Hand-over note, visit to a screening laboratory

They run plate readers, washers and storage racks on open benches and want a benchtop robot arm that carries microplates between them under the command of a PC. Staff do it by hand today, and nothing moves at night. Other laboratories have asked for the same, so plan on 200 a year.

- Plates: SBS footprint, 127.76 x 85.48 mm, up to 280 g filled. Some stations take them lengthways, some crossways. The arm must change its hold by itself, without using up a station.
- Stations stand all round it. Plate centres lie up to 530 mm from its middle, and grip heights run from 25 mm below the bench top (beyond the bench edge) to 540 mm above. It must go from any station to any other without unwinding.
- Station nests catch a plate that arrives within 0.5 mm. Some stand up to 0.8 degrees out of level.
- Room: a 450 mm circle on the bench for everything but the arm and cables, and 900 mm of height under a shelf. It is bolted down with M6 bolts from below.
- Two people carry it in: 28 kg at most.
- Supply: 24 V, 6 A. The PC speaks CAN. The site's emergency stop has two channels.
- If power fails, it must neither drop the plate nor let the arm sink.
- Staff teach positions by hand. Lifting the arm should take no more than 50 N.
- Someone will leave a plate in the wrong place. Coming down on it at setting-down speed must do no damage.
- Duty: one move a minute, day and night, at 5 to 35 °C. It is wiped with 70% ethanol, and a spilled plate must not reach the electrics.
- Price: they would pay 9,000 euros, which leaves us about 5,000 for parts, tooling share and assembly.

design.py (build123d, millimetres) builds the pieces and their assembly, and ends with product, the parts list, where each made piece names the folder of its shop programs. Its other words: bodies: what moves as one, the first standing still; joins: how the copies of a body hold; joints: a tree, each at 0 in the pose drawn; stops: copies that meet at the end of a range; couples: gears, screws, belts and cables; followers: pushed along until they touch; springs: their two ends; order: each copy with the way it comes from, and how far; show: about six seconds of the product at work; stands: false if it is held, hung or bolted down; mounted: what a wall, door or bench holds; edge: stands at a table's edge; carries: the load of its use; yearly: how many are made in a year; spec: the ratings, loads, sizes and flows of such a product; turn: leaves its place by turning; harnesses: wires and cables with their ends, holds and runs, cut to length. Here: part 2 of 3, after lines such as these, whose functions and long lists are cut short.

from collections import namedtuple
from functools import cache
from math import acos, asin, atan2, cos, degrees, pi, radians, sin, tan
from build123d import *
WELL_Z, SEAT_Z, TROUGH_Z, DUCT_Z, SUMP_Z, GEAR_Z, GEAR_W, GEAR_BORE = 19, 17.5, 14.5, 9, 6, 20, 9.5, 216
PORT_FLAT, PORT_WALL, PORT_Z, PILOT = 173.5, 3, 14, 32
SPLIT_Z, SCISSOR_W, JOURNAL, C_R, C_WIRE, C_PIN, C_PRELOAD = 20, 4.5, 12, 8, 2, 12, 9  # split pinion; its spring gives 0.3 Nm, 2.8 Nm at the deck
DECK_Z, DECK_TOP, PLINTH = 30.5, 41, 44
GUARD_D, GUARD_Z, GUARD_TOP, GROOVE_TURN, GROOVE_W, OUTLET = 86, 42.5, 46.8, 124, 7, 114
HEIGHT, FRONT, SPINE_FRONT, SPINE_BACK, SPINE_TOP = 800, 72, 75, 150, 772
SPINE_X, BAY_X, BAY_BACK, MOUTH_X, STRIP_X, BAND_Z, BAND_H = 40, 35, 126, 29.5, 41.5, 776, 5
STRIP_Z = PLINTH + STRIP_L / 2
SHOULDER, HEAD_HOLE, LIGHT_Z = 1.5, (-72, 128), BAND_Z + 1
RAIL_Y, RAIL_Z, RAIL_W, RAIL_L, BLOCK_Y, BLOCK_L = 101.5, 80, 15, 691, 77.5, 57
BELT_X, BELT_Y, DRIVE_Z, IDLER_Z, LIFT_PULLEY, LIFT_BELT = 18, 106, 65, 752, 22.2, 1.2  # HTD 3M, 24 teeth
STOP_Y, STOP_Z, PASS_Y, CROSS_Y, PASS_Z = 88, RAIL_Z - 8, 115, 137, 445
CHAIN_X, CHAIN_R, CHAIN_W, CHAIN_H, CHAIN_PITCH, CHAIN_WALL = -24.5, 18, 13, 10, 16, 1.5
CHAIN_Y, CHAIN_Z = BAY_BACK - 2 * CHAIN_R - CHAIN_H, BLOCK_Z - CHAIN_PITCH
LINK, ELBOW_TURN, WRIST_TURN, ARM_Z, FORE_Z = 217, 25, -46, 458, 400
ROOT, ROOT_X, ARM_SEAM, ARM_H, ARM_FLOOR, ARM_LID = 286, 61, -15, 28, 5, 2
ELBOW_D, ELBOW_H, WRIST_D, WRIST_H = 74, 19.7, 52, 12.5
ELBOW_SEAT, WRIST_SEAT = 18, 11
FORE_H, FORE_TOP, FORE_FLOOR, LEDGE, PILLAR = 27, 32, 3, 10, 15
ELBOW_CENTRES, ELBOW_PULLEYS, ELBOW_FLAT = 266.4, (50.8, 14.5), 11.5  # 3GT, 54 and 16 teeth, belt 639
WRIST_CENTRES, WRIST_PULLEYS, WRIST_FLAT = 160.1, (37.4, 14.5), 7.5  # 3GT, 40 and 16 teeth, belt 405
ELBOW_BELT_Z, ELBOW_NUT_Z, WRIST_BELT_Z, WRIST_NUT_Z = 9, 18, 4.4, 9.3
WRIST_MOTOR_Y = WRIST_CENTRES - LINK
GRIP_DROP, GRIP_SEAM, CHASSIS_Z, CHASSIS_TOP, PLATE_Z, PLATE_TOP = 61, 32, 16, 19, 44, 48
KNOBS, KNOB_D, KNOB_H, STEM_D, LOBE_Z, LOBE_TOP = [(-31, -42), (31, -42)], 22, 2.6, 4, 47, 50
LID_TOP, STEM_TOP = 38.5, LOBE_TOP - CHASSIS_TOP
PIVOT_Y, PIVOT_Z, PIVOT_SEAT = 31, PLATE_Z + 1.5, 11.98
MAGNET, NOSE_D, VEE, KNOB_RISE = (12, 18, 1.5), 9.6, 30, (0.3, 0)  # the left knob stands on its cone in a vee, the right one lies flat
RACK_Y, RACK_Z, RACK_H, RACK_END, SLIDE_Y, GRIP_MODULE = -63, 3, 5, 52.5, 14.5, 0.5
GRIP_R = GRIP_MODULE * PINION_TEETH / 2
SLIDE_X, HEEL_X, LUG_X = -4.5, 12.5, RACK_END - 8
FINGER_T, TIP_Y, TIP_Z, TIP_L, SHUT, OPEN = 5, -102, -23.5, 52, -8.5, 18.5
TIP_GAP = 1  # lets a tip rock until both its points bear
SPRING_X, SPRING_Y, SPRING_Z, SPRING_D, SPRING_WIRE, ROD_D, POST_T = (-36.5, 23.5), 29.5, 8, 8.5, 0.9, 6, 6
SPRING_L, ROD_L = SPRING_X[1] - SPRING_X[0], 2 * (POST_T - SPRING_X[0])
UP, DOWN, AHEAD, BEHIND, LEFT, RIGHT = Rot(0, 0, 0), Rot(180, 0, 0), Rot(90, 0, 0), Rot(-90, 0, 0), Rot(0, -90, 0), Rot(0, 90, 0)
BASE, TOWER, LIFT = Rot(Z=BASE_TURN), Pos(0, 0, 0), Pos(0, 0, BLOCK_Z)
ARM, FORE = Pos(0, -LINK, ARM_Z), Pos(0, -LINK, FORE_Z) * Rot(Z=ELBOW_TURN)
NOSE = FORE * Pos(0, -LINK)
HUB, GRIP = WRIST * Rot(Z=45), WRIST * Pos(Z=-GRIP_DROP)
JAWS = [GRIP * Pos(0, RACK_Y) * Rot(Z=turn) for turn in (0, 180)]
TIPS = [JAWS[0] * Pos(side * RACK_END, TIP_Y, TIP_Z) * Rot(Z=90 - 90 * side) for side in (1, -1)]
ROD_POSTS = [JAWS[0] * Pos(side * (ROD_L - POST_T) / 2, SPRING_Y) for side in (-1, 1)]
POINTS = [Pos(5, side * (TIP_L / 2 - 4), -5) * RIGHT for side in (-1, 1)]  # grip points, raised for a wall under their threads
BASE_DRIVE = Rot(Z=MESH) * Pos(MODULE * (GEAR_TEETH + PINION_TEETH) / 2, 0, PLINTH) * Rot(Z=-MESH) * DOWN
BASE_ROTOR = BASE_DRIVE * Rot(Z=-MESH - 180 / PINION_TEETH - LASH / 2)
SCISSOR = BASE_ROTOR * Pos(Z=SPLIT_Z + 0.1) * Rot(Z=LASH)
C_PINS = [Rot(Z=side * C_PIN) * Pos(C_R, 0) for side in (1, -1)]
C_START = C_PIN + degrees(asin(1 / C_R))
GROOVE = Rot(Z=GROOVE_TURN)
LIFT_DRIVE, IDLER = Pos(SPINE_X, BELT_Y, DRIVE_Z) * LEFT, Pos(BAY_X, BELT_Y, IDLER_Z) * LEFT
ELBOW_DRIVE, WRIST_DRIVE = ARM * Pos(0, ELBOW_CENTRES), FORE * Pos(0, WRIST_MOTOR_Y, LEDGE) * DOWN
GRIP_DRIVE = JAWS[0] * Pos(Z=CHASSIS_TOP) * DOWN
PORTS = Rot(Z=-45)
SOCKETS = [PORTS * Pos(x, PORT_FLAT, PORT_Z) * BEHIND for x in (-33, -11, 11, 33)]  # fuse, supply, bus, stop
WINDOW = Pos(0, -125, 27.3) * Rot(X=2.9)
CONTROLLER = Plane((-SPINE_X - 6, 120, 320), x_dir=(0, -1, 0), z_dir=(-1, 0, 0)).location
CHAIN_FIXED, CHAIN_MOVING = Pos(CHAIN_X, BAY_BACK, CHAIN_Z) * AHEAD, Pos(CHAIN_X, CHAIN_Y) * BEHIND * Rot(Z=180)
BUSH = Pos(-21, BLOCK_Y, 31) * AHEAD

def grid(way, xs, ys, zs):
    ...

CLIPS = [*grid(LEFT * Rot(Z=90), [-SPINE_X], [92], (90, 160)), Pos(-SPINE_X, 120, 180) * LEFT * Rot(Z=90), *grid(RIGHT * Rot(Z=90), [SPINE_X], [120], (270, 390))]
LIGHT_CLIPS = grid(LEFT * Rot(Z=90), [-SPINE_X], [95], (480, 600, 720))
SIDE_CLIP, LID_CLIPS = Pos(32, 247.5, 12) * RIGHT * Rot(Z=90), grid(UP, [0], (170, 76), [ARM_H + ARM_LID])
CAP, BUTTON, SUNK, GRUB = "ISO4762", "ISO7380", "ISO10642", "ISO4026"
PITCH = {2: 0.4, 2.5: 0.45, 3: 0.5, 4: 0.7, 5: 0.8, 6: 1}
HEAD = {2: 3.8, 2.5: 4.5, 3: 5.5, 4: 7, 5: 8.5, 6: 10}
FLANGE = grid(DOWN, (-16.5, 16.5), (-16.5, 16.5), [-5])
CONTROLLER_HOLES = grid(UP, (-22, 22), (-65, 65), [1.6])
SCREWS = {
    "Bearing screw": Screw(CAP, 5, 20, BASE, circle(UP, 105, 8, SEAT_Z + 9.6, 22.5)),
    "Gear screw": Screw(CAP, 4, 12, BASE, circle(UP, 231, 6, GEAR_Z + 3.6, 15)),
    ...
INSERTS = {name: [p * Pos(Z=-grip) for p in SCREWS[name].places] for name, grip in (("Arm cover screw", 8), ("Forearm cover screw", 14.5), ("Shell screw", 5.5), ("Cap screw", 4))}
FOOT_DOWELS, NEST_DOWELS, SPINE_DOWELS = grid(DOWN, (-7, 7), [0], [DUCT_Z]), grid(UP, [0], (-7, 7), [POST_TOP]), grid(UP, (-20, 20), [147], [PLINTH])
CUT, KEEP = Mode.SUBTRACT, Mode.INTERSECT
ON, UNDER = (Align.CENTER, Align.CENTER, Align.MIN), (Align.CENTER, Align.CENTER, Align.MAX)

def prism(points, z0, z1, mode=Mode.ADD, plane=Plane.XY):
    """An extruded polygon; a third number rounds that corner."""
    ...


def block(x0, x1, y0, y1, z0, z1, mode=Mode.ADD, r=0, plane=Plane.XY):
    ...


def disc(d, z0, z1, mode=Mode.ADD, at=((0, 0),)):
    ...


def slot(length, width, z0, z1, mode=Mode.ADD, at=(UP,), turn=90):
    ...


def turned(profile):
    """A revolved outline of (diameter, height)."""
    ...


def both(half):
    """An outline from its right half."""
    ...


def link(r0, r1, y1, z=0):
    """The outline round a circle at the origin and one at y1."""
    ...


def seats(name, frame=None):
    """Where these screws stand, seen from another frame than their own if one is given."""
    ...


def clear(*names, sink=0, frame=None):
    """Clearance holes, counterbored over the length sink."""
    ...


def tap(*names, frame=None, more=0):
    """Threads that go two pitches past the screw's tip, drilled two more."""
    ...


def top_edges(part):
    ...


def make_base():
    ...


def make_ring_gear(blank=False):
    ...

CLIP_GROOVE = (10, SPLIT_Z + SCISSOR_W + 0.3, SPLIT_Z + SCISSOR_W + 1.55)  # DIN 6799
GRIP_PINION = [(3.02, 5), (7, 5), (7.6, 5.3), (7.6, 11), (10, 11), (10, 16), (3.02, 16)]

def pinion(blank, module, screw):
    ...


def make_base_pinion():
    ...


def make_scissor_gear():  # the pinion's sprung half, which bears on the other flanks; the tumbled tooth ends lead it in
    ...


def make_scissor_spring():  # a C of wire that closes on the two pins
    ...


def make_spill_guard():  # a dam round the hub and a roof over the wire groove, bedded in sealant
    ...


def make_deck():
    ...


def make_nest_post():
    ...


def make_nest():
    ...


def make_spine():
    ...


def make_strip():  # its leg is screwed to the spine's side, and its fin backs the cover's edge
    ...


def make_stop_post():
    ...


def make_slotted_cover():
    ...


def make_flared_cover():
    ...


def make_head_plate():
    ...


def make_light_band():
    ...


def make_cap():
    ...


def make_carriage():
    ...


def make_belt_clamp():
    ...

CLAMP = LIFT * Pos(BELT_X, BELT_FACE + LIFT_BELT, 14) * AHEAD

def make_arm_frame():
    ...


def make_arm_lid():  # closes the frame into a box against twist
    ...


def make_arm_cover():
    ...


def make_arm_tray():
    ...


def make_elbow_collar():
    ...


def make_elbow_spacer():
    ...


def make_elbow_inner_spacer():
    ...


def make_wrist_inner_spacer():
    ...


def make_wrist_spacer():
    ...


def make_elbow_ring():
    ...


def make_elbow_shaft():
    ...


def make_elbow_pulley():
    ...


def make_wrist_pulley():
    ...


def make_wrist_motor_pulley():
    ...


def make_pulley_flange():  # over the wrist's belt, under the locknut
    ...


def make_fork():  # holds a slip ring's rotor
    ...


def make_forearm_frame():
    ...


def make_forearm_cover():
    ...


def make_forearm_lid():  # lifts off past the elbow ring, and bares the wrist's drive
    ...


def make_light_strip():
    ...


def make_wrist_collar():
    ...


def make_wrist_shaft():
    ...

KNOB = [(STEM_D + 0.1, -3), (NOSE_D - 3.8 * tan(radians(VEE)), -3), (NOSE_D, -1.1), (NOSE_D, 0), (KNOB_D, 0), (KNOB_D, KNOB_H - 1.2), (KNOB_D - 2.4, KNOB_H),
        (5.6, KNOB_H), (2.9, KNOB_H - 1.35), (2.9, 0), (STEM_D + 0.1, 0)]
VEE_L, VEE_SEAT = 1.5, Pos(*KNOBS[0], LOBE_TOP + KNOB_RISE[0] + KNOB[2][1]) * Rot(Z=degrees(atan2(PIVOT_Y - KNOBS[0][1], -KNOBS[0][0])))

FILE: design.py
def make_wrist_plate(blank=False):
    with BuildPart() as plate:
        with BuildSketch(Plane.XY.offset(PLATE_Z)):
            Polygon(*both([(0, -17), (26, -44), (35, -37), (18, -6), (7, 18), (7, PIVOT_Y)]), align=None)
            Circle(23)
            with Locations(*KNOBS):
                Circle(KNOB_D / 2)
            with Locations((0, PIVOT_Y)):
                Circle(9)
            offset(amount=3.5)
            offset(amount=-3.5)
        extrude(amount=LOBE_TOP - PLATE_Z)
        disc(WRIST_D + 2, PLATE_TOP, LOBE_TOP, CUT)  # hub and tail pass under the collar
        block(-30, 30, 0, 50, PLATE_TOP, LOBE_TOP, CUT)
        with BuildPart(mode=CUT):  # thin arms and lobes
            block(-50, 50, -60, 0, PLATE_Z, LOBE_Z)
            disc(WRIST_D + 7, PLATE_Z, LOBE_Z, CUT)
        disc(19.6, 0, PLATE_TOP, CUT)
        disc(10, 0, PLATE_TOP, CUT, [(0, PIVOT_Y)])
        disc(PIVOT_SEAT, 0, PIVOT_Z + 1.5, CUT, [(0, PIVOT_Y)])  # seat for GE4, from below: the load pushes it up against the shoulder
        disc(5.5, 0, LOBE_TOP, CUT, KNOBS[:1])
        disc(NOSE_D + 1, 0, LOBE_TOP, CUT, KNOBS[1:])
        disc(MAGNET[1] + 0.1, LOBE_TOP - 1.6, LOBE_TOP, CUT, KNOBS)
        if not blank:
            with BuildSketch(VEE_SEAT):  # a vee that points at the pivot and sets the gripper's heading
                SlotCenterToCenter(VEE_L, NOSE_D)
            extrude(amount=-4, taper=VEE, mode=CUT)
        clear("Wrist plate screw")
    return plate.part


POST_H = PIVOT_Z - 2.5 - CHASSIS_TOP
PIVOT_POST = [(0, 0), (9, 0), (9, POST_H - 3.5), (5.8, POST_H - 1.5), (5.8, POST_H), (0, POST_H)]


def make_knob():
    with BuildPart() as knob:
        turned(KNOB)
        with BuildSketch():
            Circle(MAGNET[1] / 2 + 0.05)
            Circle(NOSE_D / 2, mode=CUT)
        extrude(amount=1.6, mode=CUT)
    return knob.part


def make_pivot_post():
    with BuildPart() as post:
        turned(PIVOT_POST)
        tap("Pivot screw", "Pivot post screw", frame=GRIP * Pos(0, PIVOT_Y, CHASSIS_TOP))
    return post.part


STOP_PIN = (HEEL_X + OPEN + 1.5, RACK_Y - 20)


def make_chassis():
    with BuildPart() as chassis:
        prism(both([(37, -87, 6), (50, -80, 4), (50, -50, 6), (12, 36.5, 8)]), CHASSIS_Z, CHASSIS_TOP)
        disc(11, 0, CHASSIS_TOP, CUT, [(0, RACK_Y)])
        disc(2.98, 0, CHASSIS_TOP, CUT, [STOP_PIN])
        clear("Shell screw", "Pivot post screw")
        tap("Actuator screw", "Grip motor screw", "Camera screw", "Gripper board screw", "Gripper lid screw", "Rod post screw", "Slide screw", more=1)
    return chassis.part


def grip_plan(z, inset):
    """The gripper's outline: a bowed front, straight cheeks and a round tail."""
    with BuildSketch(Plane.XY.offset(z), mode=Mode.PRIVATE) as section:
        with BuildLine():
            ThreePointArc((-58, -86), (0, -96), (58, -86))
            Polyline(*both([(58, -86), (58, -49), (0, 78)]))
        make_face()
        for level, r in ((2, 25), (1, 25), (0, 8)):
            fillet(section.vertices().group_by(Axis.Y)[level], r)
        if inset:
            offset(amount=-inset)
    return section.sketch


def make_gripper_shell():
    with BuildPart() as shell:
        loft([grip_plan(0, 3.5), grip_plan(GRIP_SEAM, 0)])
        fillet(shell.edges().group_by(Axis.Z)[0], 1.5)
        with BuildPart(mode=CUT):
            loft([grip_plan(2, 5.3), grip_plan(GRIP_SEAM, 2)])
            block(-60, 60, -100, -90.8, 0, 40, CUT)
        prism([(-100, 15), (-92.8, 16.5), (-95.6, GRIP_SEAM), (-100, GRIP_SEAM)], -30, 30, CUT, Plane.YZ)  # facet round the windows
        for x0, x1, z0, z1 in ((-12.5, -5.5, 19.5, 30.5), (-3.3, 3.3, 21, 29.5), (5.5, 12.5, 19.5, 30.5)):
            block(x0, x1, -100, -85, z0, z1, CUT)
        for side in (-1, 1):
            block(side * 43, side * 70, RACK_Y - 14, RACK_Y + 14, -1, 12, CUT, 2)
        disc(10, -2.5, CHASSIS_Z - 3.5, at=seats("Shell screw"))
        clear("Shell screw", sink=20)
    return shell.part


def grip_crown(drop):
    with Locations(Pos(0, -12, LID_TOP - drop - 1500) * RIGHT * Rot(Z=90)):
        Sphere(1500, mode=KEEP)


def make_gripper_lid():
    with BuildPart() as lid:
        extrude(grip_plan(GRIP_SEAM + 0.2, 0), 15, dir=(0, 0, 1))
        grip_crown(0)
        fillet(lid.faces().sort_by(Axis.Z)[-1].edges(), 2)
        with Locations(*[(*p, LID_TOP - 1) for p in KNOBS]):
            Cone(7, 3.3, 3, align=ON)
        with Locations((0, 0, LID_TOP - 1)):
            Cone(30, 21.5, 3.7, align=ON)
        with BuildPart(mode=CUT):
            extrude(grip_plan(GRIP_SEAM, 2), 15, dir=(0, 0, 1))
            grip_crown(2)
            disc(8, -40, 0, CUT, INSERTS["Shell screw"])  # posts
        disc(8, -15, 0, at=INSERTS["Shell screw"])
        disc(8, -2, 5, at=seats("Gripper lid screw"))
        disc(6, CHASSIS_TOP + 4.6 - GRIP_SEAM, 0, at=seats("Gripper lid screw"))  # holds the board down
        clear("Gripper lid screw", sink=10)
        disc(4.1, -7.5, 0, CUT, INSERTS["Shell screw"])
        disc(40, 30, 50, CUT)
        disc(10, 30, 50, CUT, [(0, PIVOT_Y)])
        disc(STEM_D + 1, 30, 50, CUT, KNOBS)
    return lid.part


def make_grip_pinion():
    return pinion(GRIP_PINION, GRIP_MODULE, "Grip pinion screw")


RACK_GAPS = [(k + 0.5) * pi * GRIP_MODULE for k in range(-15, 9)]


def rack(spring_tab, blank=False):
    tip, root, back = GRIP_MODULE - GRIP_R, -1.25 * GRIP_MODULE - GRIP_R, -SLIDE_Y - 10
    half = lambda y: pi * GRIP_MODULE / 4 + 0.0125 + (y + GRIP_R) * tan(radians(20))
    x, end, lug = -SPRING_X[1], -LUG_X - 2 * SHUT, -SPRING_Y - 5
    with BuildPart() as bar:
        prism([(end, tip, 3.6), (end, -12, 1), (SLIDE_X - 13, -12, 3.5), (SLIDE_X - 13, back, 2), (HEEL_X, back, 1), (HEEL_X, -12, 3.5), (RACK_END, -12, 1),
               (RACK_END, 10, 1), (LUG_X, 10), (LUG_X, tip, 3.2)], RACK_Z, RACK_Z + RACK_H)
        if not blank:
            with BuildSketch(), Locations(*[(gap, 0) for gap in RACK_GAPS]):
                Polygon(*both([(half(root), root), (half(tip), tip)]), align=None)
            extrude(amount=RACK_Z + RACK_H, mode=CUT)
        if spring_tab:
            prism([(end, -10), (end, lug, 1), (x, lug, 1), (x, -17, 2.8), (SLIDE_X - 13, -17, 2.8), (SLIDE_X - 13, -21), (-10, -21), (-10, -10)], RACK_Z, RACK_Z + RACK_H)
            block(end, x, lug, lug + 10, RACK_Z + RACK_H, SPRING_Z + 5, r=1)
            disc(ROD_D + 0.5, end, x, CUT, [Pos(0, -SPRING_Y, SPRING_Z) * RIGHT])
        disc(2.4, -5, 0, CUT, seats("Rack screw")[:4])
        disc(4.5, 0, 3, CUT, seats("Rack screw")[:4])  # DIN 974
        tap("Finger screw")
        disc(2.05, -FINGER_T - RACK_END + LUG_X, 0, CUT, seats("Finger screw")[1:2])  # drilled through the lug
    return bar.part


def make_front_rack():
    return rack(False)


def make_rear_rack():
    return rack(True)


def make_finger():
    end, top, low = TIP_Y - TIP_L / 2 + 2, TIP_Z + 2, TIP_Z - 2
    with BuildPart() as finger:
        prism([(10.5, 10, 2), (10.5, 1.5, 2), (7, -1, 1.5), (7, -6, 5), (-34, low + 2.5, 8), (end + TIP_L, low), (end, low, 1), (end, top, 1), (end + TIP_L, top), (-37, top + 4, 5), (-7, -3, 1.5),
               (-7, -1, 1.5), (-10.5, 1.5, 2), (-10.5, 10, 2)], -FINGER_T / 2, FINGER_T / 2, plane=Plane.YZ)
        clear("Finger screw", frame=JAWS[0] * Pos(RACK_END + FINGER_T / 2, 0))
        disc(2.03, -5, 5, CUT, [(0, TIP_Y, TIP_Z)])
    return finger.part


def make_tip():
    with BuildPart() as tip:
        block(-TIP_L / 2, TIP_L / 2, -7, 4, -TIP_GAP - 1.5, FINGER_T, r=1, plane=Plane.YZ)
        block(-TIP_GAP, 6, -30, 30, -2.15, 2.15, CUT)
        disc(2, -10, 0, CUT, POINTS)
        disc(1.98, -7, 4, CUT, [(FINGER_T / 2, 0)])
    return tip.part


def make_spring():  # pushes the fingers shut: 17 N on a plate's width, 27 N wide open; drawn as its envelope
    return tube(SPRING_D - 2 * SPRING_WIRE, SPRING_D, SPRING_L)


def make_guide_rod():
    return tube(0, ROD_D, ROD_L)


def make_rod_post():
    ear, low = seats("Rod post screw")[0].position.Z, SPRING_Z - 4.5
    with BuildPart() as post:
        prism([(-11.5, CHASSIS_Z), (-11.5, ear), (-4.5, ear, 0.5), (-4.5, low, 3), (4.5, low, 3), (4.5, CHASSIS_Z)], -POST_T / 2, POST_T / 2, plane=Plane.YZ)
        disc(ROD_D + 0.1, -POST_T, POST_T, CUT, [Pos(Z=SPRING_Z) * RIGHT])
        clear("Rod post screw", frame=ROD_POSTS[0])
    return post.part


# Boards
BOARDS = {
    "controller": (both([(27, -80), (27, 80)]), CONTROLLER_HOLES),
    "light_board": ([(-37, 83), (41, 83), (41, 126), (24, 126), (24, 118), (8, 102), (-8, 102), (-24, 118), (-24, 126), (-58, 126), (-68, 116), (-82, 116), (-82, 101),
                     (-68, 101), (-59, 92), (-46, 92)], seats("Light screw")),
    "forearm_board": (both([(14, -165), (14, -82)]), seats("Forearm board screw")),
    "gripper_board": (both([(21.5, -49.5), (21.5, -31), (26.5, -26), (26.5, 2), (16, 23.5)]), seats("Gripper lid screw") + seats("Gripper board screw")),
}


def board(name):
    with BuildPart() as laminate:
        prism(BOARDS[name][0], 0, 1.6)
        disc(3.2, 0, 1.6, CUT, [(p.position.X, p.position.Y) for p in BOARDS[name][1]])
    return laminate.part


def make_controller():
    return board("controller")


def make_light_board():
    return board("light_board")


def make_forearm_board():
    return board("forearm_board")


def make_gripper_board():
    return board("gripper_board")


@cache
def screw(kind, d, length):
    head, high = {CAP: (HEAD[d], d), BUTTON: (1.9 * d, 0.55 * d)}.get(kind, (0, 0))
    with BuildPart() as body:
        disc(d, -length, 0)
        if head:
            disc(head, 0, high)
            fillet(top_edges(body), high * (0.1 if kind == CAP else 0.8))
        if kind == SUNK:
            Cone(d / 2, 1.12 * d, 0.62 * d, align=UNDER)
        with BuildSketch(Plane.XY.offset(high)):
            RegularPolygon(d * (0.45 if kind == CAP else 0.3), 6)
        extrude(amount=-0.45 * d, mode=CUT)
    return body.part


def tube(bore, d, length):
    with BuildPart() as ring:
        turned([(bore, 0), (d, 0), (d, length), (bore, length)])
    return ring.part


def main_bearing(inner):
    with BuildPart() as ring:
        add(tube(55, 84.6, 15) if inner else tube(84.7, 120, 15))
        if inner:
            disc(5, -30, 0, CUT, seats("Deck screw", BASE * Pos(Z=SEAT_Z)))
        else:
            clear("Bearing screw", sink=6, frame=BASE * Pos(Z=SEAT_Z))
    return ring.part


def base_slip_ring(sleeve):
    with BuildPart() as ring:
        if sleeve:
            turned([(20.1, 0), (32, 0), (32, 7), (28, 7), (28, 33.1), (30, 33.1), (30, 34), (20.1, 34)])
        else:
            add(tube(28.1, 42, 26))
            block(20, 26.5, -3.3, 3.3, 18, 19)  # tab that the deck drives
    return ring.part


def capsule(rotor):
    with BuildPart() as ring:
        if rotor:
            disc(5, -10, 4.5)
            block(-2, 2, -3, 3, -10, 4.5, KEEP)
            disc(8, -10, -2)
        else:
            turned([(0, -19), (12.5, -19), (12.5, 0), (5.1, 0), (5.1, -2), (8.1, -2), (8.1, -10), (0, -10)])
    return ring.part


def socket_nut():
    with BuildPart() as nut:
        with BuildSketch():
            RegularPolygon(7.5, 6, major_radius=False)
            Circle(6, mode=CUT)
        extrude(amount=3)
    return nut.part


def socket(fuse=False):
    with BuildPart() as body:
        add(Pos(Z=-PORT_WALL - 3) * socket_nut())
        disc(12, -PORT_WALL - 5, 14)
        if not fuse:
            disc(9.5, 5, 14, CUT)
    return body.part


def servo(length):
    with BuildPart() as motor:
        block(-20, 20, -20, 20, -5, 0, r=2)
        disc(38, -length, 0)
        disc(PILOT, 0, 2.5)
        disc(8.1, -10, 3, CUT)
        disc(3.4, -5, 0, CUT, FLANGE)
    return motor.part


def lift_servo():
    with BuildPart() as motor:
        add(servo(48))
        disc(26, 0, 24, at=[Pos(Z=-28) * RIGHT])
        disc(38, 24, 150, at=[Pos(Z=-28) * RIGHT])
    return motor.part


def elbow_servo():
    with BuildPart() as motor:
        disc(35, -46, 0)
        disc(5.1, -10, 0, CUT)
        disc(3, -12, 0, CUT, seats("Elbow servo screw", ELBOW_DRIVE))
        for side in (-1, 1):
            block(side * 12, side * 19, -7, 7, -41, -34)
            block(side * 14, side * 19, -6.1, 6.1, -40, -35, CUT)
    return motor.part


def wrist_servo():
    with BuildPart() as motor:
        disc(46, -17, 0)
        disc(36, -19, 0)
        disc(5.1, -10, 0, CUT)
        disc(3, -9.5, 0, CUT, seats("Wrist servo screw", WRIST_DRIVE))
    return motor.part


def grip_motor():
    with BuildPart() as motor:
        block(-6, 30, -6, 6, -12, 0, r=1)
        slot(23, 5, -2, 0)
        disc(3.1, -10, 0, CUT)
        clear("Grip motor screw", frame=GRIP_DRIVE)
    return motor.part


def motor_shaft(d, length):
    with BuildPart() as shaft:
        disc(d, -10, length)
        block(d / 2 - 0.5, d, -d, d, 0.7, length, CUT)
    return shaft.part


def pulley(bore, d, z0, z1, hub=None, screw=None):
    with BuildPart() as wheel:
        turned([(0, z0 - 0.5), (d + 3, z0 - 0.5), (d + 3, z0), (d, z0), (d, z1), (d + 3, z1), (d + 3, z1 + 0.5), (0, z1 + 0.5)])
        for hub_d, z in hub or []:
            disc(hub_d, z, z0)
        disc(bore, -1, 40, CUT)
        if screw:
            disc(SCREWS[screw].d, -SCREWS[screw].length - 1, 3, CUT, seats(screw))
    return wheel.part


def idler_stud():
    with BuildPart() as stud:
        turned([(5, 0), (14, 0), (14, 7), (10, 7), (10, 18), (0, 18), (0, 10), (5, 10)])
    return stud.part


def belt(d0, d1, centres, width, thick):
    with BuildPart() as loop:
        extrude(link(d0 / 2 + thick, d1 / 2 + thick, centres), width, dir=(0, 0, 1))
        extrude(link(d0 / 2, d1 / 2, centres), width, dir=(0, 0, 1), mode=CUT)
    return loop.part


def locknut(bore, d, height):
    with BuildPart() as nut:
        add(tube(bore, d, height))
        with PolarLocations(d / 2, 4):
            Box(4, 4, 20, mode=CUT)
    return nut.part


def lift_rail():
    with BuildPart() as rail:
        prism(RAIL, 0, RAIL_L)
        clear("Rail screw", sink=5, frame=Pos(0, RAIL_Y, RAIL_Z))
    return rail.part


RAIL = both([(7.5, -12.5), (7.5, -9.5), (6, -8), (6, -6), (7.5, -4), (7.5, 0)])


def lift_block():
    with BuildPart() as runner:
        prism(both([(17, -24), (17, -4.5), (7.3, -4.5), (6.05, -6), (6.05, -8), (7.55, -9.5), (7.55, -12.55)]), 0, BLOCK_L)
        disc(4, -9.5, 0, CUT, seats("Block screw", LIFT * Pos(0, RAIL_Y)))
    return runner.part


def finger_rail():
    with BuildPart() as rail:
        prism(both([(3.5, -4.8), (3.5, -3.8), (2.9, -3.2), (3.5, -2.6), (3.5, 0)]), -35, 35, plane=Plane.YZ)
        clear("Slide screw", sink=3, frame=JAWS[0] * Pos(0, -SLIDE_Y, CHASSIS_Z))
    return rail.part


def finger_block():
    with BuildPart() as runner:
        prism(both([(8.5, -8), (8.5, -1.5), (3.53, -1.5), (3.53, -2.6), (2.93, -3.2), (3.53, -3.8), (3.53, -4.83)]), SLIDE_X - 15.4, SLIDE_X + 15.4, plane=Plane.YZ)
        disc(2, -5.8, 0, CUT, seats("Rack screw", JAWS[0] * Pos(0, -SLIDE_Y, CHASSIS_Z)))
    return runner.part


def pivot_bearing(inner):
    with BuildPart() as ring:
        if inner:
            Sphere(4)
            add(Pos(Z=-2.5) * tube(4.05, 12, 5), mode=KEEP)
        else:
            Cylinder(6, 3)
            Sphere(4.03, mode=CUT)
    return ring.part


def actuator(rod):
    with BuildPart() as unit:
        if rod:
            disc(STEM_D, 5, STEM_TOP)
            disc(2.5, STEM_TOP - 7, STEM_TOP, CUT)
        else:
            disc(15, 0, 15.5)
            slot(26, 5, 0, 2.5)
            disc(STEM_D + 0.02, 2, 15.5, CUT)
            disc(2.4, 0, 2.5, CUT, [(0, -10.5), (0, 10.5)])
    return unit.part


def camera():
    with BuildPart() as unit:
        block(-13.5, 13.5, -90.4, -76, 0, 12)
        block(-19, 19, -85.5, -80.5, 0, 2, r=2)
        disc(5, -1, 0, CUT, grid(AHEAD, (-9, 0, 9), [-90.4], [6]))
        clear("Camera screw", frame=GRIP * Pos(Z=CHASSIS_TOP))
    return unit.part


def bumper():
    with BuildPart() as roller:
        turned([(6.2, 0), (16, 0), (16, 15), (10.5, 15), (10.5, 8), (6.2, 8)])
    return roller.part


def e_clip():
    with BuildPart() as ring:
        add(tube(10, 20, 1.2))
        block(0, 11, -4.2, 4.2, 0, 1.2, CUT)
    return ring.part


def chain_link():
    """Outer cheeks round one pin, inner cheeks round the next, and two cross bars."""
    outer, inner, middle = CHAIN_W / 2, CHAIN_W / 2 - CHAIN_WALL, (CHAIN_W - CHAIN_WALL) / 2
    with BuildPart() as cage:
        block(CHAIN_H / 2 + 0.3, CHAIN_PITCH - CHAIN_H / 2 - 0.3, -CHAIN_H / 2, CHAIN_H / 2, -outer, outer)
        slot(CHAIN_H + 5.5, CHAIN_H - 0.2, -outer, outer, at=[Pos(2.85, 0)], turn=0)
        block(-CHAIN_H, CHAIN_H / 2 + 0.3, -CHAIN_H, CHAIN_H, -middle, middle, CUT)
        slot(CHAIN_H + 5.3, CHAIN_H - 0.4, -middle, middle, at=[Pos(CHAIN_PITCH - 2.85, 0)], turn=0)
        block(0, 2 * CHAIN_PITCH, CHAIN_WALL - CHAIN_H / 2, CHAIN_H / 2 - CHAIN_WALL, -inner, inner, CUT)
        disc(3, -outer, outer, CUT)
    return cage.part


def energy_chain():  # 24 links that hang in a U between spine and carriage
    lead = degrees(asin(CHAIN_R / CHAIN_PITCH - 0.5))
    places = [UP]
    for turn in [0] * 9 + [lead, 90 - lead, 90 - lead, lead] + [0] * 10:
        places.append(places[-1] * Pos(CHAIN_PITCH, 0) * Rot(Z=turn))
    with BuildPart() as chain:
        add(each(places, chain_link()))
    return chain.part


def chain_end(moving):  # clamps the wires between the last link's cheeks
    half = CHAIN_W / 2 - CHAIN_WALL / (1 if moving else 2)
    with BuildPart() as bracket:
        block(-half, half, -7, 5, 0, CHAIN_H)
        if moving:
            block(-CHAIN_W / 2, CHAIN_W / 2, 0, 23, BLOCK_Y - CHAIN_Y, 0)
            disc(3, -11, 0, CUT, seats("Carriage chain screw", LIFT * CHAIN_MOVING))
        else:
            block(-CHAIN_W / 2, CHAIN_W / 2, 0, 23, 0, 2.5)
            disc(3, -CHAIN_W / 2, CHAIN_W / 2, at=[Pos(0, -5, CHAIN_H / 2) * LEFT])
            clear("Chain screw", frame=CHAIN_FIXED)
        disc(4.4, -5, 7, CUT, [Pos(Z=CHAIN_H / 2) * AHEAD])
    return bracket.part


def grip_point():
    with BuildPart() as grub:
        turned([(0, -10), (2, -9), (2, 0), (1, 0), (1, -1), (0, -1)])  # socket
    return grub.part


def grommet(wall):
    with BuildPart() as ring:
        turned([(10, -1.5), (16, -1.5), (16, 0), (14, 0), (14, wall), (16, wall), (16, wall + 1.5), (10, wall + 1.5)])
    return ring.part


def foot():
    with BuildPart() as pad:
        Cone(4.2, 5, 3, align=UNDER)
    return pad.part


def clip(bore):
    with BuildPart() as band:
        block(-4, 7.5, -4, 4, 0, 1.5)
        disc(min(bore + 2.2, 6.4), -4, 4, at=[Pos(7.5, 0, 3.2) * AHEAD])
        disc(bore, -4, 4, CUT, [Pos(7.5, 0, 3.2) * AHEAD])
        disc(3.4, 0, 2, CUT)
    return band.part


def screws(name):
    kind, d, length, frame, places = SCREWS[name]
    return [frame * place * screw(kind, d, length) for place in places]


def each(places, piece):
    return [place * piece for place in places]


if __name__ == "__main__":
    elbow_seats, wrist_seats = [ARM * Pos(Z=z) for z in (-ELBOW_SEAT, -7)], [NOSE * Pos(Z=z) for z in (-WRIST_SEAT, -5)]
    knobs, slides = [GRIP * Pos(*p) for p in KNOBS], [jaw * Pos(0, -SLIDE_Y, CHASSIS_Z) for jaw in JAWS]
    rods = [p * Pos(Z=rise) for p, rise in zip(knobs, KNOB_RISE)]
    assembly = Compound(children=[
        BASE * make_base(),  # Base-1
        BASE * Pos(Z=GEAR_Z) * make_ring_gear(),  # Ring gear-1
        BASE * Pos(Z=SEAT_Z) * main_bearing(False),  # Main bearing outer-1
        BASE * Pos(Z=SEAT_Z) * main_bearing(True),  # Main bearing inner-1
        BASE * Pos(Z=DUCT_Z) * make_nest_post(),  # Nest post-1
        BASE * make_nest(),  # Nest-1
        Pos(Z=DUCT_Z) * base_slip_ring(True),  # Base slip ring sleeve-1
        Pos(Z=16) * GROOVE * base_slip_ring(False),  # Base slip ring housing-1
        BASE * SOCKETS[0] * socket(fuse=True),  # Fuse holder-1
        BASE * SOCKETS[1] * socket(),  # Supply socket-1
        BASE * SOCKETS[2] * socket(),  # Bus socket-1
        BASE * SOCKETS[3] * socket(),  # Stop socket-1
        *each([BASE * p for p in SOCKETS], socket_nut()),  # Panel nut
        *each([BASE * p for p in FOOT_DOWELS + NEST_DOWELS] + SPINE_DOWELS, Pos(Z=-4) * tube(0, 3, 8)),  # Dowel
        TOWER * make_deck(),  # Deck-1
        GROOVE * make_spill_guard(),  # Spill guard-1
        BASE_DRIVE * servo(70),  # Base servo-1
        BASE_ROTOR * motor_shaft(8, 24),  # Base servo shaft-1
        BASE_ROTOR * make_base_pinion(),  # Base pinion-1
        SCISSOR * make_scissor_gear(),  # Scissor gear-1
        BASE_ROTOR * Pos(Z=SPLIT_Z + 1.2) * Rot(Z=C_START) * make_scissor_spring(),  # Scissor spring-1
        BASE_ROTOR * C_PINS[0] * Pos(Z=SPLIT_Z - 3.6) * tube(0, 2, 8),  # Pinion pin-1
        SCISSOR * C_PINS[1] * Pos(Z=0.4) * tube(0, 2, 4),  # Scissor pin-1
        BASE_ROTOR * Pos(Z=CLIP_GROOVE[1]) * e_clip(),  # Pinion clip-1
        TOWER * make_spine(),  # Spine-1
        *each([Pos(Z=STRIP_Z) * Rot(Y=a) for a in (0, 180)], make_strip()),  # Strip
        Pos(-SPINE_X, PASS_Y, PASS_Z) * RIGHT * grommet(5),  # Wall grommet-1
        Pos(-SPINE_X - 1, CROSS_Y, PASS_Z) * RIGHT * tube(10, 12, 2 * SPINE_X + 2),  # Conduit-1
        CHAIN_FIXED * chain_end(False),  # Chain fixed end-1
        CHAIN_FIXED * Pos(0, -5, CHAIN_H / 2) * LEFT * Rot(Z=-90) * energy_chain(),  # Energy chain-1
        LIFT * CHAIN_MOVING * chain_end(True),  # Chain moving end-1
        Pos(*HEAD_HOLE, SPINE_TOP) * grommet(4),  # Head grommet-1
        *each([p * DOWN for p in seats("Cover screw")], tube(4.3, 9, 0.8)),  # Cover washer
        seats("Idler screw")[0] * DOWN * tube(5.3, 10, 1),  # Idler washer-1
        Pos(0, RAIL_Y, RAIL_Z) * lift_rail(),  # Lift rail-1
        Pos(3, STOP_Y, PLINTH) * make_stop_post(),  # Stop post-1
        Pos(-1, STOP_Y, STOP_Z) * LEFT * bumper(),  # Lower bumper-1
        Pos(0, 83, SPINE_TOP) * foot(),  # Upper bumper-1
        LIFT_DRIVE * lift_servo(),  # Lift servo-1
        LIFT_DRIVE * motor_shaft(8, 24),  # Lift servo shaft-1
        LIFT_DRIVE * pulley(8.02, LIFT_PULLEY, 12.5, 22.5, [(18, 6)], "Lift pulley screw"),  # Lift pulley-1
        IDLER * idler_stud(),  # Idler stud-1
        IDLER * pulley(10.05, LIFT_PULLEY, 7.5, 17.5),  # Idler-1
        Pos(BELT_X, BELT_Y, DRIVE_Z) * Plane.YZ.location * belt(LIFT_PULLEY, LIFT_PULLEY, IDLER_Z - DRIVE_Z, 9, LIFT_BELT),  # Lift belt-1
        CONTROLLER * make_controller(),  # Controller-1
        *each([p * Pos(Z=-7.6) for p in seats("Controller screw")], tube(3.2, 6, 6)),  # Long spacer
        *each([p * Pos(Z=-2.6) for p in seats("Light screw")], tube(3.2, 6, 1)),  # Thin spacer
        *each([GRIP * Pos(p.position.X, p.position.Y, CHASSIS_TOP) for p in BOARDS["gripper_board"][1]], tube(3.2, 6, 3)),  # Short spacer
        *each(CLIPS, clip(4.8)),  # Cable clip
        *each([ARM * p for p in (SIDE_CLIP, *LID_CLIPS)] + LIGHT_CLIPS, clip(3)),  # Small clip
        Pos(Z=SPINE_TOP) * make_head_plate(),  # Head plate-1
        Pos(Z=LIGHT_Z) * make_light_board(),  # Light board-1
        TOWER * make_slotted_cover(),  # Slotted cover-1
        TOWER * make_flared_cover(),  # Flared cover-1
        Pos(Z=BAND_Z) * make_light_band(),  # Light band-1
        Pos(Z=BAND_Z) * make_cap(),  # Cap-1
        LIFT * Pos(0, RAIL_Y) * lift_block(),  # Lift block-1
        LIFT * make_carriage(),  # Carriage-1
        LIFT * BUSH * tube(4.8, 5.9, BLOCK_Y + LINK - ROOT),  # Cable bush-1
        CLAMP * make_belt_clamp(),  # Belt clamp-1
        ARM * make_arm_frame(),  # Arm frame-1
        ARM * make_arm_lid(),  # Arm lid-1
        ARM * make_arm_cover(),  # Arm cover-1
        ARM * make_arm_tray(),  # Arm tray-1
        ELBOW_DRIVE * elbow_servo(),  # Elbow servo-1
        ELBOW_DRIVE * motor_shaft(5, 19),  # Elbow servo shaft-1
        ELBOW_DRIVE * pulley(5.02, ELBOW_PULLEYS[1], 8.5, 18.5, [(12.7, 2)], "Elbow pinion screw"),  # Elbow motor pulley-1
        ARM * Pos(Z=ELBOW_BELT_Z) * belt(*ELBOW_PULLEYS, ELBOW_CENTRES, 9, 1.2),  # Elbow belt-1
        ARM * make_elbow_pulley(),  # Elbow pulley-1
        ARM * Pos(Z=ELBOW_NUT_Z) * locknut(25, 38, 7),  # Elbow locknut-1
        ARM * make_elbow_collar(),  # Elbow collar-1
        *each(elbow_seats, tube(28.9, 37, 7)),  # Elbow bearing outer
        *each(elbow_seats, tube(25, 28.8, 7)),  # Elbow bearing inner
        ARM * Pos(Z=7 - ELBOW_SEAT) * make_elbow_spacer(),  # Elbow spacer-1
        ARM * Pos(Z=7 - ELBOW_SEAT) * make_elbow_inner_spacer(),  # Elbow inner spacer-1
        ARM * make_elbow_shaft(),  # Elbow shaft-1
        ARM * make_elbow_ring(),  # Elbow ring-1
        *each([ARM * Pos(Z=27), NOSE * Pos(Z=14.5)], capsule(False)),  # Slip ring capsule
        *each([ARM * Pos(Z=27), NOSE * Pos(Z=14.5)], capsule(True)),  # Slip ring rotor
        *each([ARM * Pos(Z=ARM_H), NOSE * Pos(Z=PILLAR)], make_fork()),  # Fork
        FORE * make_forearm_frame(),  # Forearm frame-1
        FORE * make_forearm_cover(),  # Forearm cover-1
        FORE * make_forearm_lid(),  # Forearm lid-1
        FORE * WINDOW * make_light_strip(),  # Light strip-1
        FORE * Pos(Z=PILLAR) * make_forearm_board(),  # Forearm board-1
        WRIST_DRIVE * wrist_servo(),  # Wrist servo-1
        WRIST_DRIVE * motor_shaft(5, 6.3),  # Wrist servo shaft-1
        FORE * Pos(0, WRIST_MOTOR_Y) * make_wrist_motor_pulley(),  # Wrist motor pulley-1
        NOSE * Pos(Z=WRIST_BELT_Z) * belt(*WRIST_PULLEYS, WRIST_CENTRES, 4, 1.2),  # Wrist belt-1
        HUB * make_wrist_pulley(),  # Wrist pulley-1
        HUB * Pos(Z=WRIST_NUT_Z - 0.5) * make_pulley_flange(),  # Pulley flange-1
        NOSE * Pos(Z=WRIST_NUT_Z) * locknut(17, 28, 5),  # Wrist locknut-1
        NOSE * make_wrist_collar(),  # Wrist collar-1
        *each(wrist_seats, tube(20, 26, 5)),  # Wrist bearing outer
        *each(wrist_seats, tube(17, 19.9, 5)),  # Wrist bearing inner
        NOSE * Pos(Z=5 - WRIST_SEAT) * make_wrist_spacer(),  # Wrist spacer-1
        NOSE * Pos(Z=5 - WRIST_SEAT) * make_wrist_inner_spacer(),  # Wrist inner spacer-1
        HUB * make_wrist_shaft(),  # Wrist shaft-1
        GRIP * make_wrist_plate(),  # Wrist plate-1
        GRIP * Pos(0, PIVOT_Y, PIVOT_Z) * pivot_bearing(False),  # Pivot bearing-1
        GRIP * Pos(0, PIVOT_Y, PIVOT_Z) * pivot_bearing(True),  # Pivot ball-1
        GRIP * Pos(0, PIVOT_Y, CHASSIS_TOP) * make_pivot_post(),  # Pivot post-1
        *each([p * Pos(Z=LOBE_TOP) for p in rods], make_knob()),  # Knob
        *each([p * Pos(Z=LOBE_TOP - 1.6) for p in knobs] + [p * Pos(Z=LOBE_TOP + 0.1) for p in rods], tube(*MAGNET)),  # Magnet
        *each([p * Pos(Z=CHASSIS_TOP) for p in knobs], actuator(False)),  # Actuator
        *each([p * Pos(Z=CHASSIS_TOP) for p in rods], actuator(True)),  # Actuator rod
        GRIP * make_chassis(),  # Chassis-1
        GRIP * make_gripper_shell(),  # Gripper shell-1
        GRIP * make_gripper_lid(),  # Gripper lid-1
        GRIP * Pos(Z=CHASSIS_TOP + 3) * make_gripper_board(),  # Gripper board-1
        GRIP * Pos(Z=CHASSIS_TOP) * camera(),  # Camera-1
        GRIP_DRIVE * grip_motor(),  # Grip motor-1
        GRIP_DRIVE * motor_shaft(3, 15),  # Grip motor shaft-1
        GRIP_DRIVE * make_grip_pinion(),  # Grip pinion-1
        *each(slides, finger_rail()),  # Finger rail
        *each(slides, finger_block()),  # Finger block
        JAWS[0] * make_front_rack(),  # Front rack-1
        JAWS[1] * make_rear_rack(),  # Rear rack-1
        GRIP * Pos(*STOP_PIN, CHASSIS_TOP - 14) * tube(0, 3, 14),  # Stop pin-1
        *each(ROD_POSTS, make_rod_post()),  # Rod post

        JAWS[0] * Pos(-ROD_L / 2, SPRING_Y, SPRING_Z) * RIGHT * make_guide_rod(),  # Guide rod-1
        JAWS[0] * Pos(SPRING_X[0], SPRING_Y, SPRING_Z) * RIGHT * make_spring(),  # Spring-1
        *each([JAWS[0] * Pos(side * (RACK_END + FINGER_T / 2), 0) for side in (1, -1)], make_finger()),  # Finger
        *each(TIPS, make_tip()),  # Tip
        *each([p * Pos(FINGER_T / 2, 0, -6) for p in TIPS], tube(0, 2, 10)),  # Tip pin
        *each([tip * p for tip in TIPS for p in POINTS], grip_point()),  # Grip point
        *each([SCREWS[name].frame * p * DOWN for name in INSERTS for p in INSERTS[name]], tube(3, 4, 5)),  # Insert
        *screws("Bearing screw"),  # Bearing screw
        *screws("Gear screw"),  # Gear screw
        *screws("Post screw"),  # Post screw
        *screws("Nest screw"),  # Nest screw
        *screws("Deck screw"),  # Deck screw
        *screws("Spine screw"),  # Spine screw
        *screws("Stop screw"),  # Stop screw
        *screws("Bumper screw"),  # Bumper screw
        *screws("Rail screw"),  # Rail screw
        *screws("Base servo screw"),  # Base servo screw
        *screws("Lift servo screw"),  # Lift servo screw
        *screws("Idler screw"),  # Idler screw
        *screws("Controller screw"),  # Controller screw
        *screws("Tower clip screw"),  # Tower clip screw
        *screws("Head screw"),  # Head screw
        *screws("Strip screw"),  # Strip screw
        *screws("Chain screw"),  # Chain screw
        *screws("Light screw"),  # Light screw
        *screws("Cover screw"),  # Cover screw
        *screws("Cap screw"),  # Cap screw
        *screws("Block screw"),  # Block screw
        *screws("Clamp screw"),  # Clamp screw
        *screws("Carriage chain screw"),  # Carriage chain screw
        *screws("Arm screw"),  # Arm screw
        *screws("Elbow collar screw"),  # Elbow collar screw
        *screws("Elbow servo screw"),  # Elbow servo screw
        *screws("Elbow fork screw"),  # Elbow fork screw
        *screws("Arm lid screw"),  # Arm lid screw
        *screws("Arm clip screw"),  # Arm clip screw
        *screws("Arm cover screw"),  # Arm cover screw
        *screws("Elbow shaft screw"),  # Elbow shaft screw
        *screws("Wrist collar screw"),  # Wrist collar screw
        *screws("Wrist servo screw"),  # Wrist servo screw
        *screws("Wrist fork screw"),  # Wrist fork screw
        *screws("Forearm lid screw"),  # Forearm lid screw
        *screws("Forearm board screw"),  # Forearm board screw
        *screws("Forearm cover screw"),  # Forearm cover screw
        *screws("Wrist plate screw"),  # Wrist plate screw
        *screws("Pivot screw"),  # Pivot screw
        *screws("Pivot post screw"),  # Pivot post screw
        *screws("Knob screw"),  # Knob screw
        *screws("Actuator screw"),  # Actuator screw
        *screws("Grip motor screw"),  # Grip motor screw
        *screws("Camera screw"),  # Camera screw
        *screws("Gripper board screw"),  # Gripper board screw
        *screws("Gripper lid screw"),  # Gripper lid screw
        *screws("Rod post screw"),  # Rod post screw
        *screws("Slide screw"),  # Slide screw
        *screws("Rack screw"),  # Rack screw
        *screws("Finger screw"),  # Finger screw
        *screws("Shell screw"),  # Shell screw
        *screws("Base pinion screw"),  # Base pinion screw
        *screws("Lift pulley screw"),  # Lift pulley screw
        *screws("Elbow pinion screw"),  # Elbow pinion screw
        *screws("Grip pinion screw"),  # Grip pinion screw
    ])


def copies(text):
    """Copy names from a list: "Fork-2" is that copy, "Strip*2" two copies, a screw's name all of them, any other name its one copy."""
    names = []
    for item in text.split(", "):
        name, _, count = item.partition("*")
        count = int(count or (len(SCREWS[name].places) if name in SCREWS else 1))
        names += [item] if "-" in item or "@" in item else [f"{name}-{k + 1}" for k in range(count)]
    return names


def point(frame, x=0, y=0, z=0):
    return [round(v, 3) for v in (frame * Pos(x, y, z)).position]


def way(frame, x=0, y=0, z=1):
    return [round(v, 6) for v in (frame * Pos(x, y, z)).position - frame.position]


def made(text, material, finish):
    return {name: {"folder": name.lower().replace(" ", "_"), "material": material, "finish": finish} for name in text.split(", ")}


def bought(text, what, finish="steel", *grams, **more):
    return {name: {"bought": what, "finish": finish, **({"grams": grams[k]} if grams else {}), **more} for k, name in enumerate(text.split(", "))}


def thread(d, places, z0, z1, pitch=None, male=False):
    return [{"male": male, "d": d, "pitch": pitch or PITCH[d], "from": point(p, z=z0), "to": point(p, z=z1)} for p in places]


def put(text, frame=UP, travel=60, **more):
    return {"put": copies(text), "from": way(frame), "travel": travel, **more}


def fix(text, travel=3):
    """A step for screws that go in from one side."""
    name, _, number = copies(text)[0].rpartition("-")
    return put(text, seats(name, TOWER)[int(number) - 1], SCREWS[name].length + travel)


def group(name, *steps):
    return {"group": name, "steps": list(steps)}


def wind(text):
    return {"put": copies(text), "in_place": "wound"}


def joint(name, kind, on, moves, frame, span=None, holds=None, **more):
    return {"name": name, "type": kind, "on": on, "moves": moves, "at": point(frame), "axis": way(frame),
            **({"range": span} if span else {}), **({"holds_by": copies(holds)} if holds else {}), **more}


ALU, GREY, BRIGHT = "aluminium 6061-T6", "#c3c6cc paint", "aluminium"
PIECES = {
    **made("Base, Deck, Spill guard, Nest, Nest post, Stop post, Arm frame, Arm lid, Elbow collar, Elbow spacer, Elbow inner spacer, Elbow ring", ALU, BRIGHT),
    **made("Forearm frame, Wrist collar, Wrist plate, Knob, Pivot post, Chassis, Rod post, Tip", ALU, BRIGHT),
    **made("Carriage, Belt clamp, Head plate", ALU, "black anodised"),
    **made("Spine", "aluminium 6063-T6", "black anodised"),
    **made("Strip", "aluminium 6063-T6", BRIGHT),
    **made("Ring gear, Elbow pulley, Wrist pulley, Wrist motor pulley", ALU, "dark grey anodised aluminium"),
    **made("Base pinion, Scissor gear, Grip pinion, Elbow shaft, Wrist shaft, Guide rod", "stainless steel 303", "stainless steel"),
    **made("Fork, Pulley flange, Wrist spacer, Wrist inner spacer", "stainless steel 304", "stainless steel"),
    **made("Finger", "stainless steel 17-4PH", "stainless steel"),  # plate bought aged, H1025
    **made("Spring, Scissor spring", "stainless spring steel 301", "stainless steel"),
    **made("Front rack, Rear rack", "brass C360", "nickel"),
    **made("Slotted cover, Flared cover, Cap, Arm cover, Arm tray, Forearm cover, Forearm lid, Gripper shell, Gripper lid", "cast polyurethane", GREY),
    **made("Light band, Light strip", "PETG", "#2a2ae0 plastic"),
    **made("Controller, Light board, Forearm board, Gripper board", "FR4", "green plastic"),
    **{name: {"bought": f"{s.kind} M{s.d}x{s.length}", "finish": "stainless steel"} for name, s in SCREWS.items()},
    **bought("Main bearing outer, Main bearing inner", "crossed-roller bearing 55x120x15 with mounting holes", "steel", 600, 350),
    **bought("Elbow bearing outer, Elbow bearing inner", "BEARING 6805"),
    **bought("Wrist bearing outer, Wrist bearing inner", "BEARING 6803"),
    **bought("Pivot bearing, Pivot ball", "spherical plain bearing GE4, 4x12x5", "steel", 2, 1),
    **bought("Lift rail, Lift block", "ball rail guide, size 15, 691 long", "steel", 866, 150),
    **bought("Finger rail, Finger block", "miniature ball rail guide, size 7, 70 long, with long block", "stainless steel", 15, 15),
    **bought("Base slip ring sleeve, Base slip ring housing", "through-bore slip ring 20x42, 2 circuits of 10 A and 6 of 2 A", "black plastic", 30, 60),
    **bought("Slip ring capsule, Slip ring rotor", "capsule slip ring 12.5, 6 circuits of 2 A", "black plastic", 6, 2),
    **bought("Base servo, Base servo shaft", "geared servo motor 24 V 25 W, 0.8 Nm, backlash 6 arcmin, with absolute encoder and CAN drive", "black paint", 400, 13),
    **bought("Lift servo, Lift servo shaft", "bevel-geared servo motor 24 V 50 W, 2.4 Nm at stall, with holding brake, absolute encoder and CAN drive with short-circuit braking", "black paint", 950, 13),
    **bought("Elbow servo, Elbow servo shaft", "geared servo motor 24 V 15 W, 0.9 Nm, backlash 6 arcmin, with absolute encoder and CAN drive", "black paint", 220, 4),
    **bought("Wrist servo, Wrist servo shaft", "flat geared servo motor 24 V 10 W, 0.4 Nm at stall, with absolute encoder and CAN drive", "black paint", 110, 2.4),
    **bought("Grip motor, Grip motor shaft", "bevel gear motor 24 V 1.5 W, 0.2 Nm, with encoder", "zinc steel", 20, 1.3),
    **bought("Actuator, Actuator rod", "can-stack stepper linear actuator, size 15, bipolar, 5 V 1.25 W, 20 N, stroke 5, self-locking", "stainless steel", 14, 3),
    **bought("Camera", "barcode camera module with distance sensor 5 V 1 W", "black plastic", 8),
    **bought("Fuse holder", "panel fuse holder M12, rear mounted, with TR5 fuse T 5 A", "black plastic", 5),
    **bought("Supply socket", "M12 panel socket, rear mounted, T-coded, 4 poles, 12 A, solder cups", "nickel", 12),
    **bought("Bus socket", "M12 panel socket, rear mounted, A-coded, 5 poles, 4 A, solder cups", "nickel", 12),
    **bought("Stop socket", "M12 panel socket, rear mounted, B-coded, 4 poles, 4 A, solder cups", "nickel", 12),
    **bought("Panel nut", "panel nut M12x1, 15 across flats", "nickel", 2),
    **bought("Chain fixed end, Energy chain, Chain moving end", "energy chain 13x10, R18, 24 links of 16, with clamping end brackets and captive nuts", "black plastic", 3, 25, 3),
    **bought("Lift pulley", "timing pulley HTD 3M, 24 teeth, bore 8", "black anodised aluminium", 13),
    **bought("Idler stud, Idler", "idler pulley HTD 3M, 24 teeth, on ball bearings and stud", "black anodised aluminium", 12, 14),
    **bought("Elbow motor pulley", "timing pulley 3GT, 16 teeth, bore 5", BRIGHT, 4),
    **bought("Lift belt", "timing belt HTD 3M-1446-9, steel cord", "black rubber", 35, material="rubber PU"),
    **bought("Elbow belt", "timing belt 3GT-639-9", "black rubber", 14, material="rubber CR"),
    **bought("Wrist belt", "timing belt 3GT-405-4", "black rubber", 4, material="rubber CR"),
    **bought("Elbow locknut", "bearing locknut KM5, M25x1.5", "steel", 30),
    **bought("Wrist locknut", "bearing locknut KM3, M17x1", "steel", 13),
    **bought("Lower bumper", "urethane bumper 16x15 with bonded sleeve", "black rubber", 3, material="rubber PU"),
    **bought("Upper bumper", "FOOT 10x3", "black rubber"),
    **bought("Magnet", "ring magnet 18x12x1.5, NdFeB", "nickel", 1.6),
    **bought("Cable clip", "P-clip for 5 mm cable", "black plastic", 0.3, material="PA6"),
    **bought("Small clip", "P-clip for 3 mm cable", "black plastic", 0.2, material="PA6"),
    **bought("Cable bush", "cable bush 4.8x6x8.5", "black plastic", 0.1, material="PA6"),
    **bought("Long spacer", "spacer 3.2x6x6", "white plastic", 0.2, material="PA6"),
    **bought("Short spacer", "spacer 3.2x6x3", "white plastic", 0.1, material="PA6"),
    **bought("Thin spacer", "spacer 3.2x6x1", "white plastic", 0.03, material="PA6"),
    **bought("Conduit", "nylon tube 12x10, 82 long", "black plastic", 3, material="PA6"),
    **bought("Insert", "bond-in thread insert M3, 4x5", "brass", 0.25),
    **bought("Dowel", "ISO2338 3x8"),
    **bought("Pinion pin", "ISO2338 2x8"),
    **bought("Scissor pin", "ISO2338 2x4"),
    **bought("Pinion clip", "DIN6799 10"),
    **bought("Stop pin", "hardened dowel pin 3x14, m6", "steel", 0.8),
    **bought("Tip pin", "ISO2338 2x10"),
    **bought("Grip point", "set screw M2x10 with cone point and nylon locking patch", "stainless steel", 0.2),
    **bought("Cover washer", "ISO7089 M4", "stainless steel"),
    **bought("Idler washer", "ISO7089 M5", "stainless steel"),
    **{f"{name} grommet": {"bought": f"grommet for a hole of 14 in a wall of {wall}", "finish": "black rubber", "material": "rubber EPDM", "grams": 1}
       for name, wall in (("Wall", 5), ("Head", 4))},
}
THREADS = {
    "Main bearing inner": thread(5, seats("Deck screw", BASE * Pos(Z=SEAT_Z)), -6, -21),
    "Lift block": thread(4, seats("Block screw", LIFT * Pos(0, RAIL_Y)), -3.5, -9.5),
    "Finger block": thread(2, seats("Rack screw", JAWS[0] * Pos(0, -SLIDE_Y, CHASSIS_Z))[:4], -2.8, -5.8),
    "Elbow servo": thread(3, seats("Elbow servo screw", ELBOW_DRIVE), -5, -12),
    "Wrist servo": thread(3, seats("Wrist servo screw", WRIST_DRIVE), -4, -9.5),
    "Insert": thread(3, [UP], 0, 5),
    "Grip point": thread(2, [UP], 0, -9, male=True),
    "Idler stud": thread(5, [UP], 0, 10),
    "Actuator rod": thread(2.5, [UP], STEM_TOP, STEM_TOP - 7),
    **dict.fromkeys(("Fuse holder", "Supply socket", "Bus socket", "Stop socket"), thread(12, [UP], 14, -2, 1, True)),
    "Panel nut": thread(12, [UP], 0, 3, 1),
    "Chain moving end": thread(3, seats("Carriage chain screw", LIFT * CHAIN_MOVING), -5.5, -8),
    "Elbow locknut": thread(25, [UP], 0, 7, 1.5),
    "Wrist locknut": thread(17, [UP], 0, 5, 1),
    **{wheel: thread(SCREWS[name].d, seats(name), 0, -SCREWS[name].length) for wheel, name in (("Lift pulley", "Lift pulley screw"), ("Elbow motor pulley", "Elbow pinion screw"))},
}


# Wiring
def end(on, by, frame, at, out, row=(0, 1, 0), **more):
    return {"on": copies(on)[0], "by": by, "at": point(frame, *at), "out": way(frame, *out), "row": way(frame, *row), **more}


def plug(on, ref, **more):
    return {"board": f"{on}-1", "ref": ref, **more}


def clipped(by, frame):
    return {"by": by, "at": point(frame, 7.5, 0, 3.2), "along": way(frame, 0, 1, 0), "row": way(frame, 1, 0, 0)}


def taped(on, frame, at, along):
    return {"by": "tape", "on": f"{on}-1", "at": point(frame, *at), "along": way(frame, *along)}


def harness(name, after, a, b, via, wires, cover=None, **holds):
    run = ["a", *via, "b"]
    return {"name": name, "after": copies(after)[-1], "ends": {"a": a, "b": b}, "holds": holds, "runs": [{"via": run, "cover": cover} if cover else run],
            "wires": [[net, f"a.{k + 1}", f"b.{k + 1}", *rest] for k, (net, *rest) in enumerate(wires)]}


def bus(power, signal, amps, plus, logic=0.3):
    """Motor supply, which a stop cuts, the CAN pair, and the logic supply, which stays on."""
    return [(plus, f"{power} red", amps), ("GND", f"{power} black", amps + logic), ("CANH", f"{signal} yellow"), ("CANL", f"{signal} green"), ("AUX", f"{signal} orange", logic)]


def fine(nets):
    return [(net, f"AWG30 silicone {colour}", 0.2) for net, colour in zip(nets.split(), ("red", "black", "white", "blue", "yellow", "green"))]


# Nets in the slip ring's order, with their pins at the inlet. The bus socket is pinned to CiA 303-1; the stop socket sends LOOP out and takes it back on two channels
INLET = [("+24V", "fuse.2", "AWG20 silicone red", 4.8), ("LOOP", "stop.1", "AWG26 silicone orange", 0.1), ("GND", "supply.3", "AWG20 silicone black", 4.8),
         ("STOP1", "stop.2", "AWG26 silicone white", 0.1), ("STOP2", "stop.4", "AWG26 silicone grey", 0.1),
         ("GND", "bus.3", "AWG26 silicone blue"), ("CANH", "bus.4", "AWG26 silicone yellow"), ("CANL", "bus.5", "AWG26 silicone green")]
FEED = [(net, *rest) for net, _, *rest in INLET]
THICK, SLIM, FINE = "AWG22 silicone", "AWG28 silicone", {"pitch": 0.9}
THIN = bus(SLIM, SLIM, 0.45, "VA")
GRIP_BUS = [("AUX", f"{SLIM} orange", 0.25), ("GND", f"{SLIM} black", 0.25), *THIN[2:4]]
HARNESSES = [
    {"name": "Inlet", "after": "Stop socket-1",  # soldered and sleeved on the bench, and laid into the open duct
     "ends": {"ring": end("Base slip ring sleeve", "lead", BASE * PORTS, (0, 16, DUCT_Z + 3), (0, 1, 0), (1, 0, 0), pitch=1.6),
              **{name.split()[0].lower(): end(name, "solder", BASE * place, (0, 0, -PORT_WALL - 5), (0, 0, -1), (1, 0, 0), pitch=2.1)
                 for name, place in zip(("Fuse holder", "Supply socket", "Bus socket", "Stop socket"), SOCKETS)}},
     "holds": {"duct": taped("Base", BASE * PORTS, (0, 125, DUCT_Z + 2.8), (0, 1, 0))},
     "runs": [["ring", 115, "duct", 43, "supply"], ["duct", 45, "bus"], ["duct", 60, "fuse"], ["duct", 60, "stop"]],
     "wires": [[net, f"ring.{k + 1}", *rest] for k, (net, *rest) in enumerate(INLET)] + [["SUPPLY", "supply.1", "fuse.1", "AWG20 silicone red", 4.8]]},
    harness("Tower feed", "@tower", end("Base slip ring housing", "lead", GROOVE, (21, 0, 38.8), (1, 0, 0), pitch=0.7), plug("Controller", "J1", fitted_in_place=True),
            [16, "groove", 140, point(GROOVE, 100, 0, 39), point(GROOVE, OUTLET + 3, 0, 50), "wall", 72, "clip", 105, [-70, 110, 225]], FEED, "ties",
            groove=taped("Deck", GROOVE, (36, 0, 38.8), (1, 0, 0)), wall=clipped("Cable clip-1", CLIPS[0]), clip=clipped("Cable clip-2", CLIPS[1])),
    harness("Base servo", "Controller screw", end("Base servo", "lead", BASE_DRIVE, (0, -8, -70), (0, 0, -1), pitch=1.8), plug("Controller", "J2", keyed="label"),
            [75, "wall", 90, [-74, 132, 230]], bus(THICK, THICK, 1.1, "VB", 0.05), "ties", wall=clipped("Cable clip-3", CLIPS[2])),
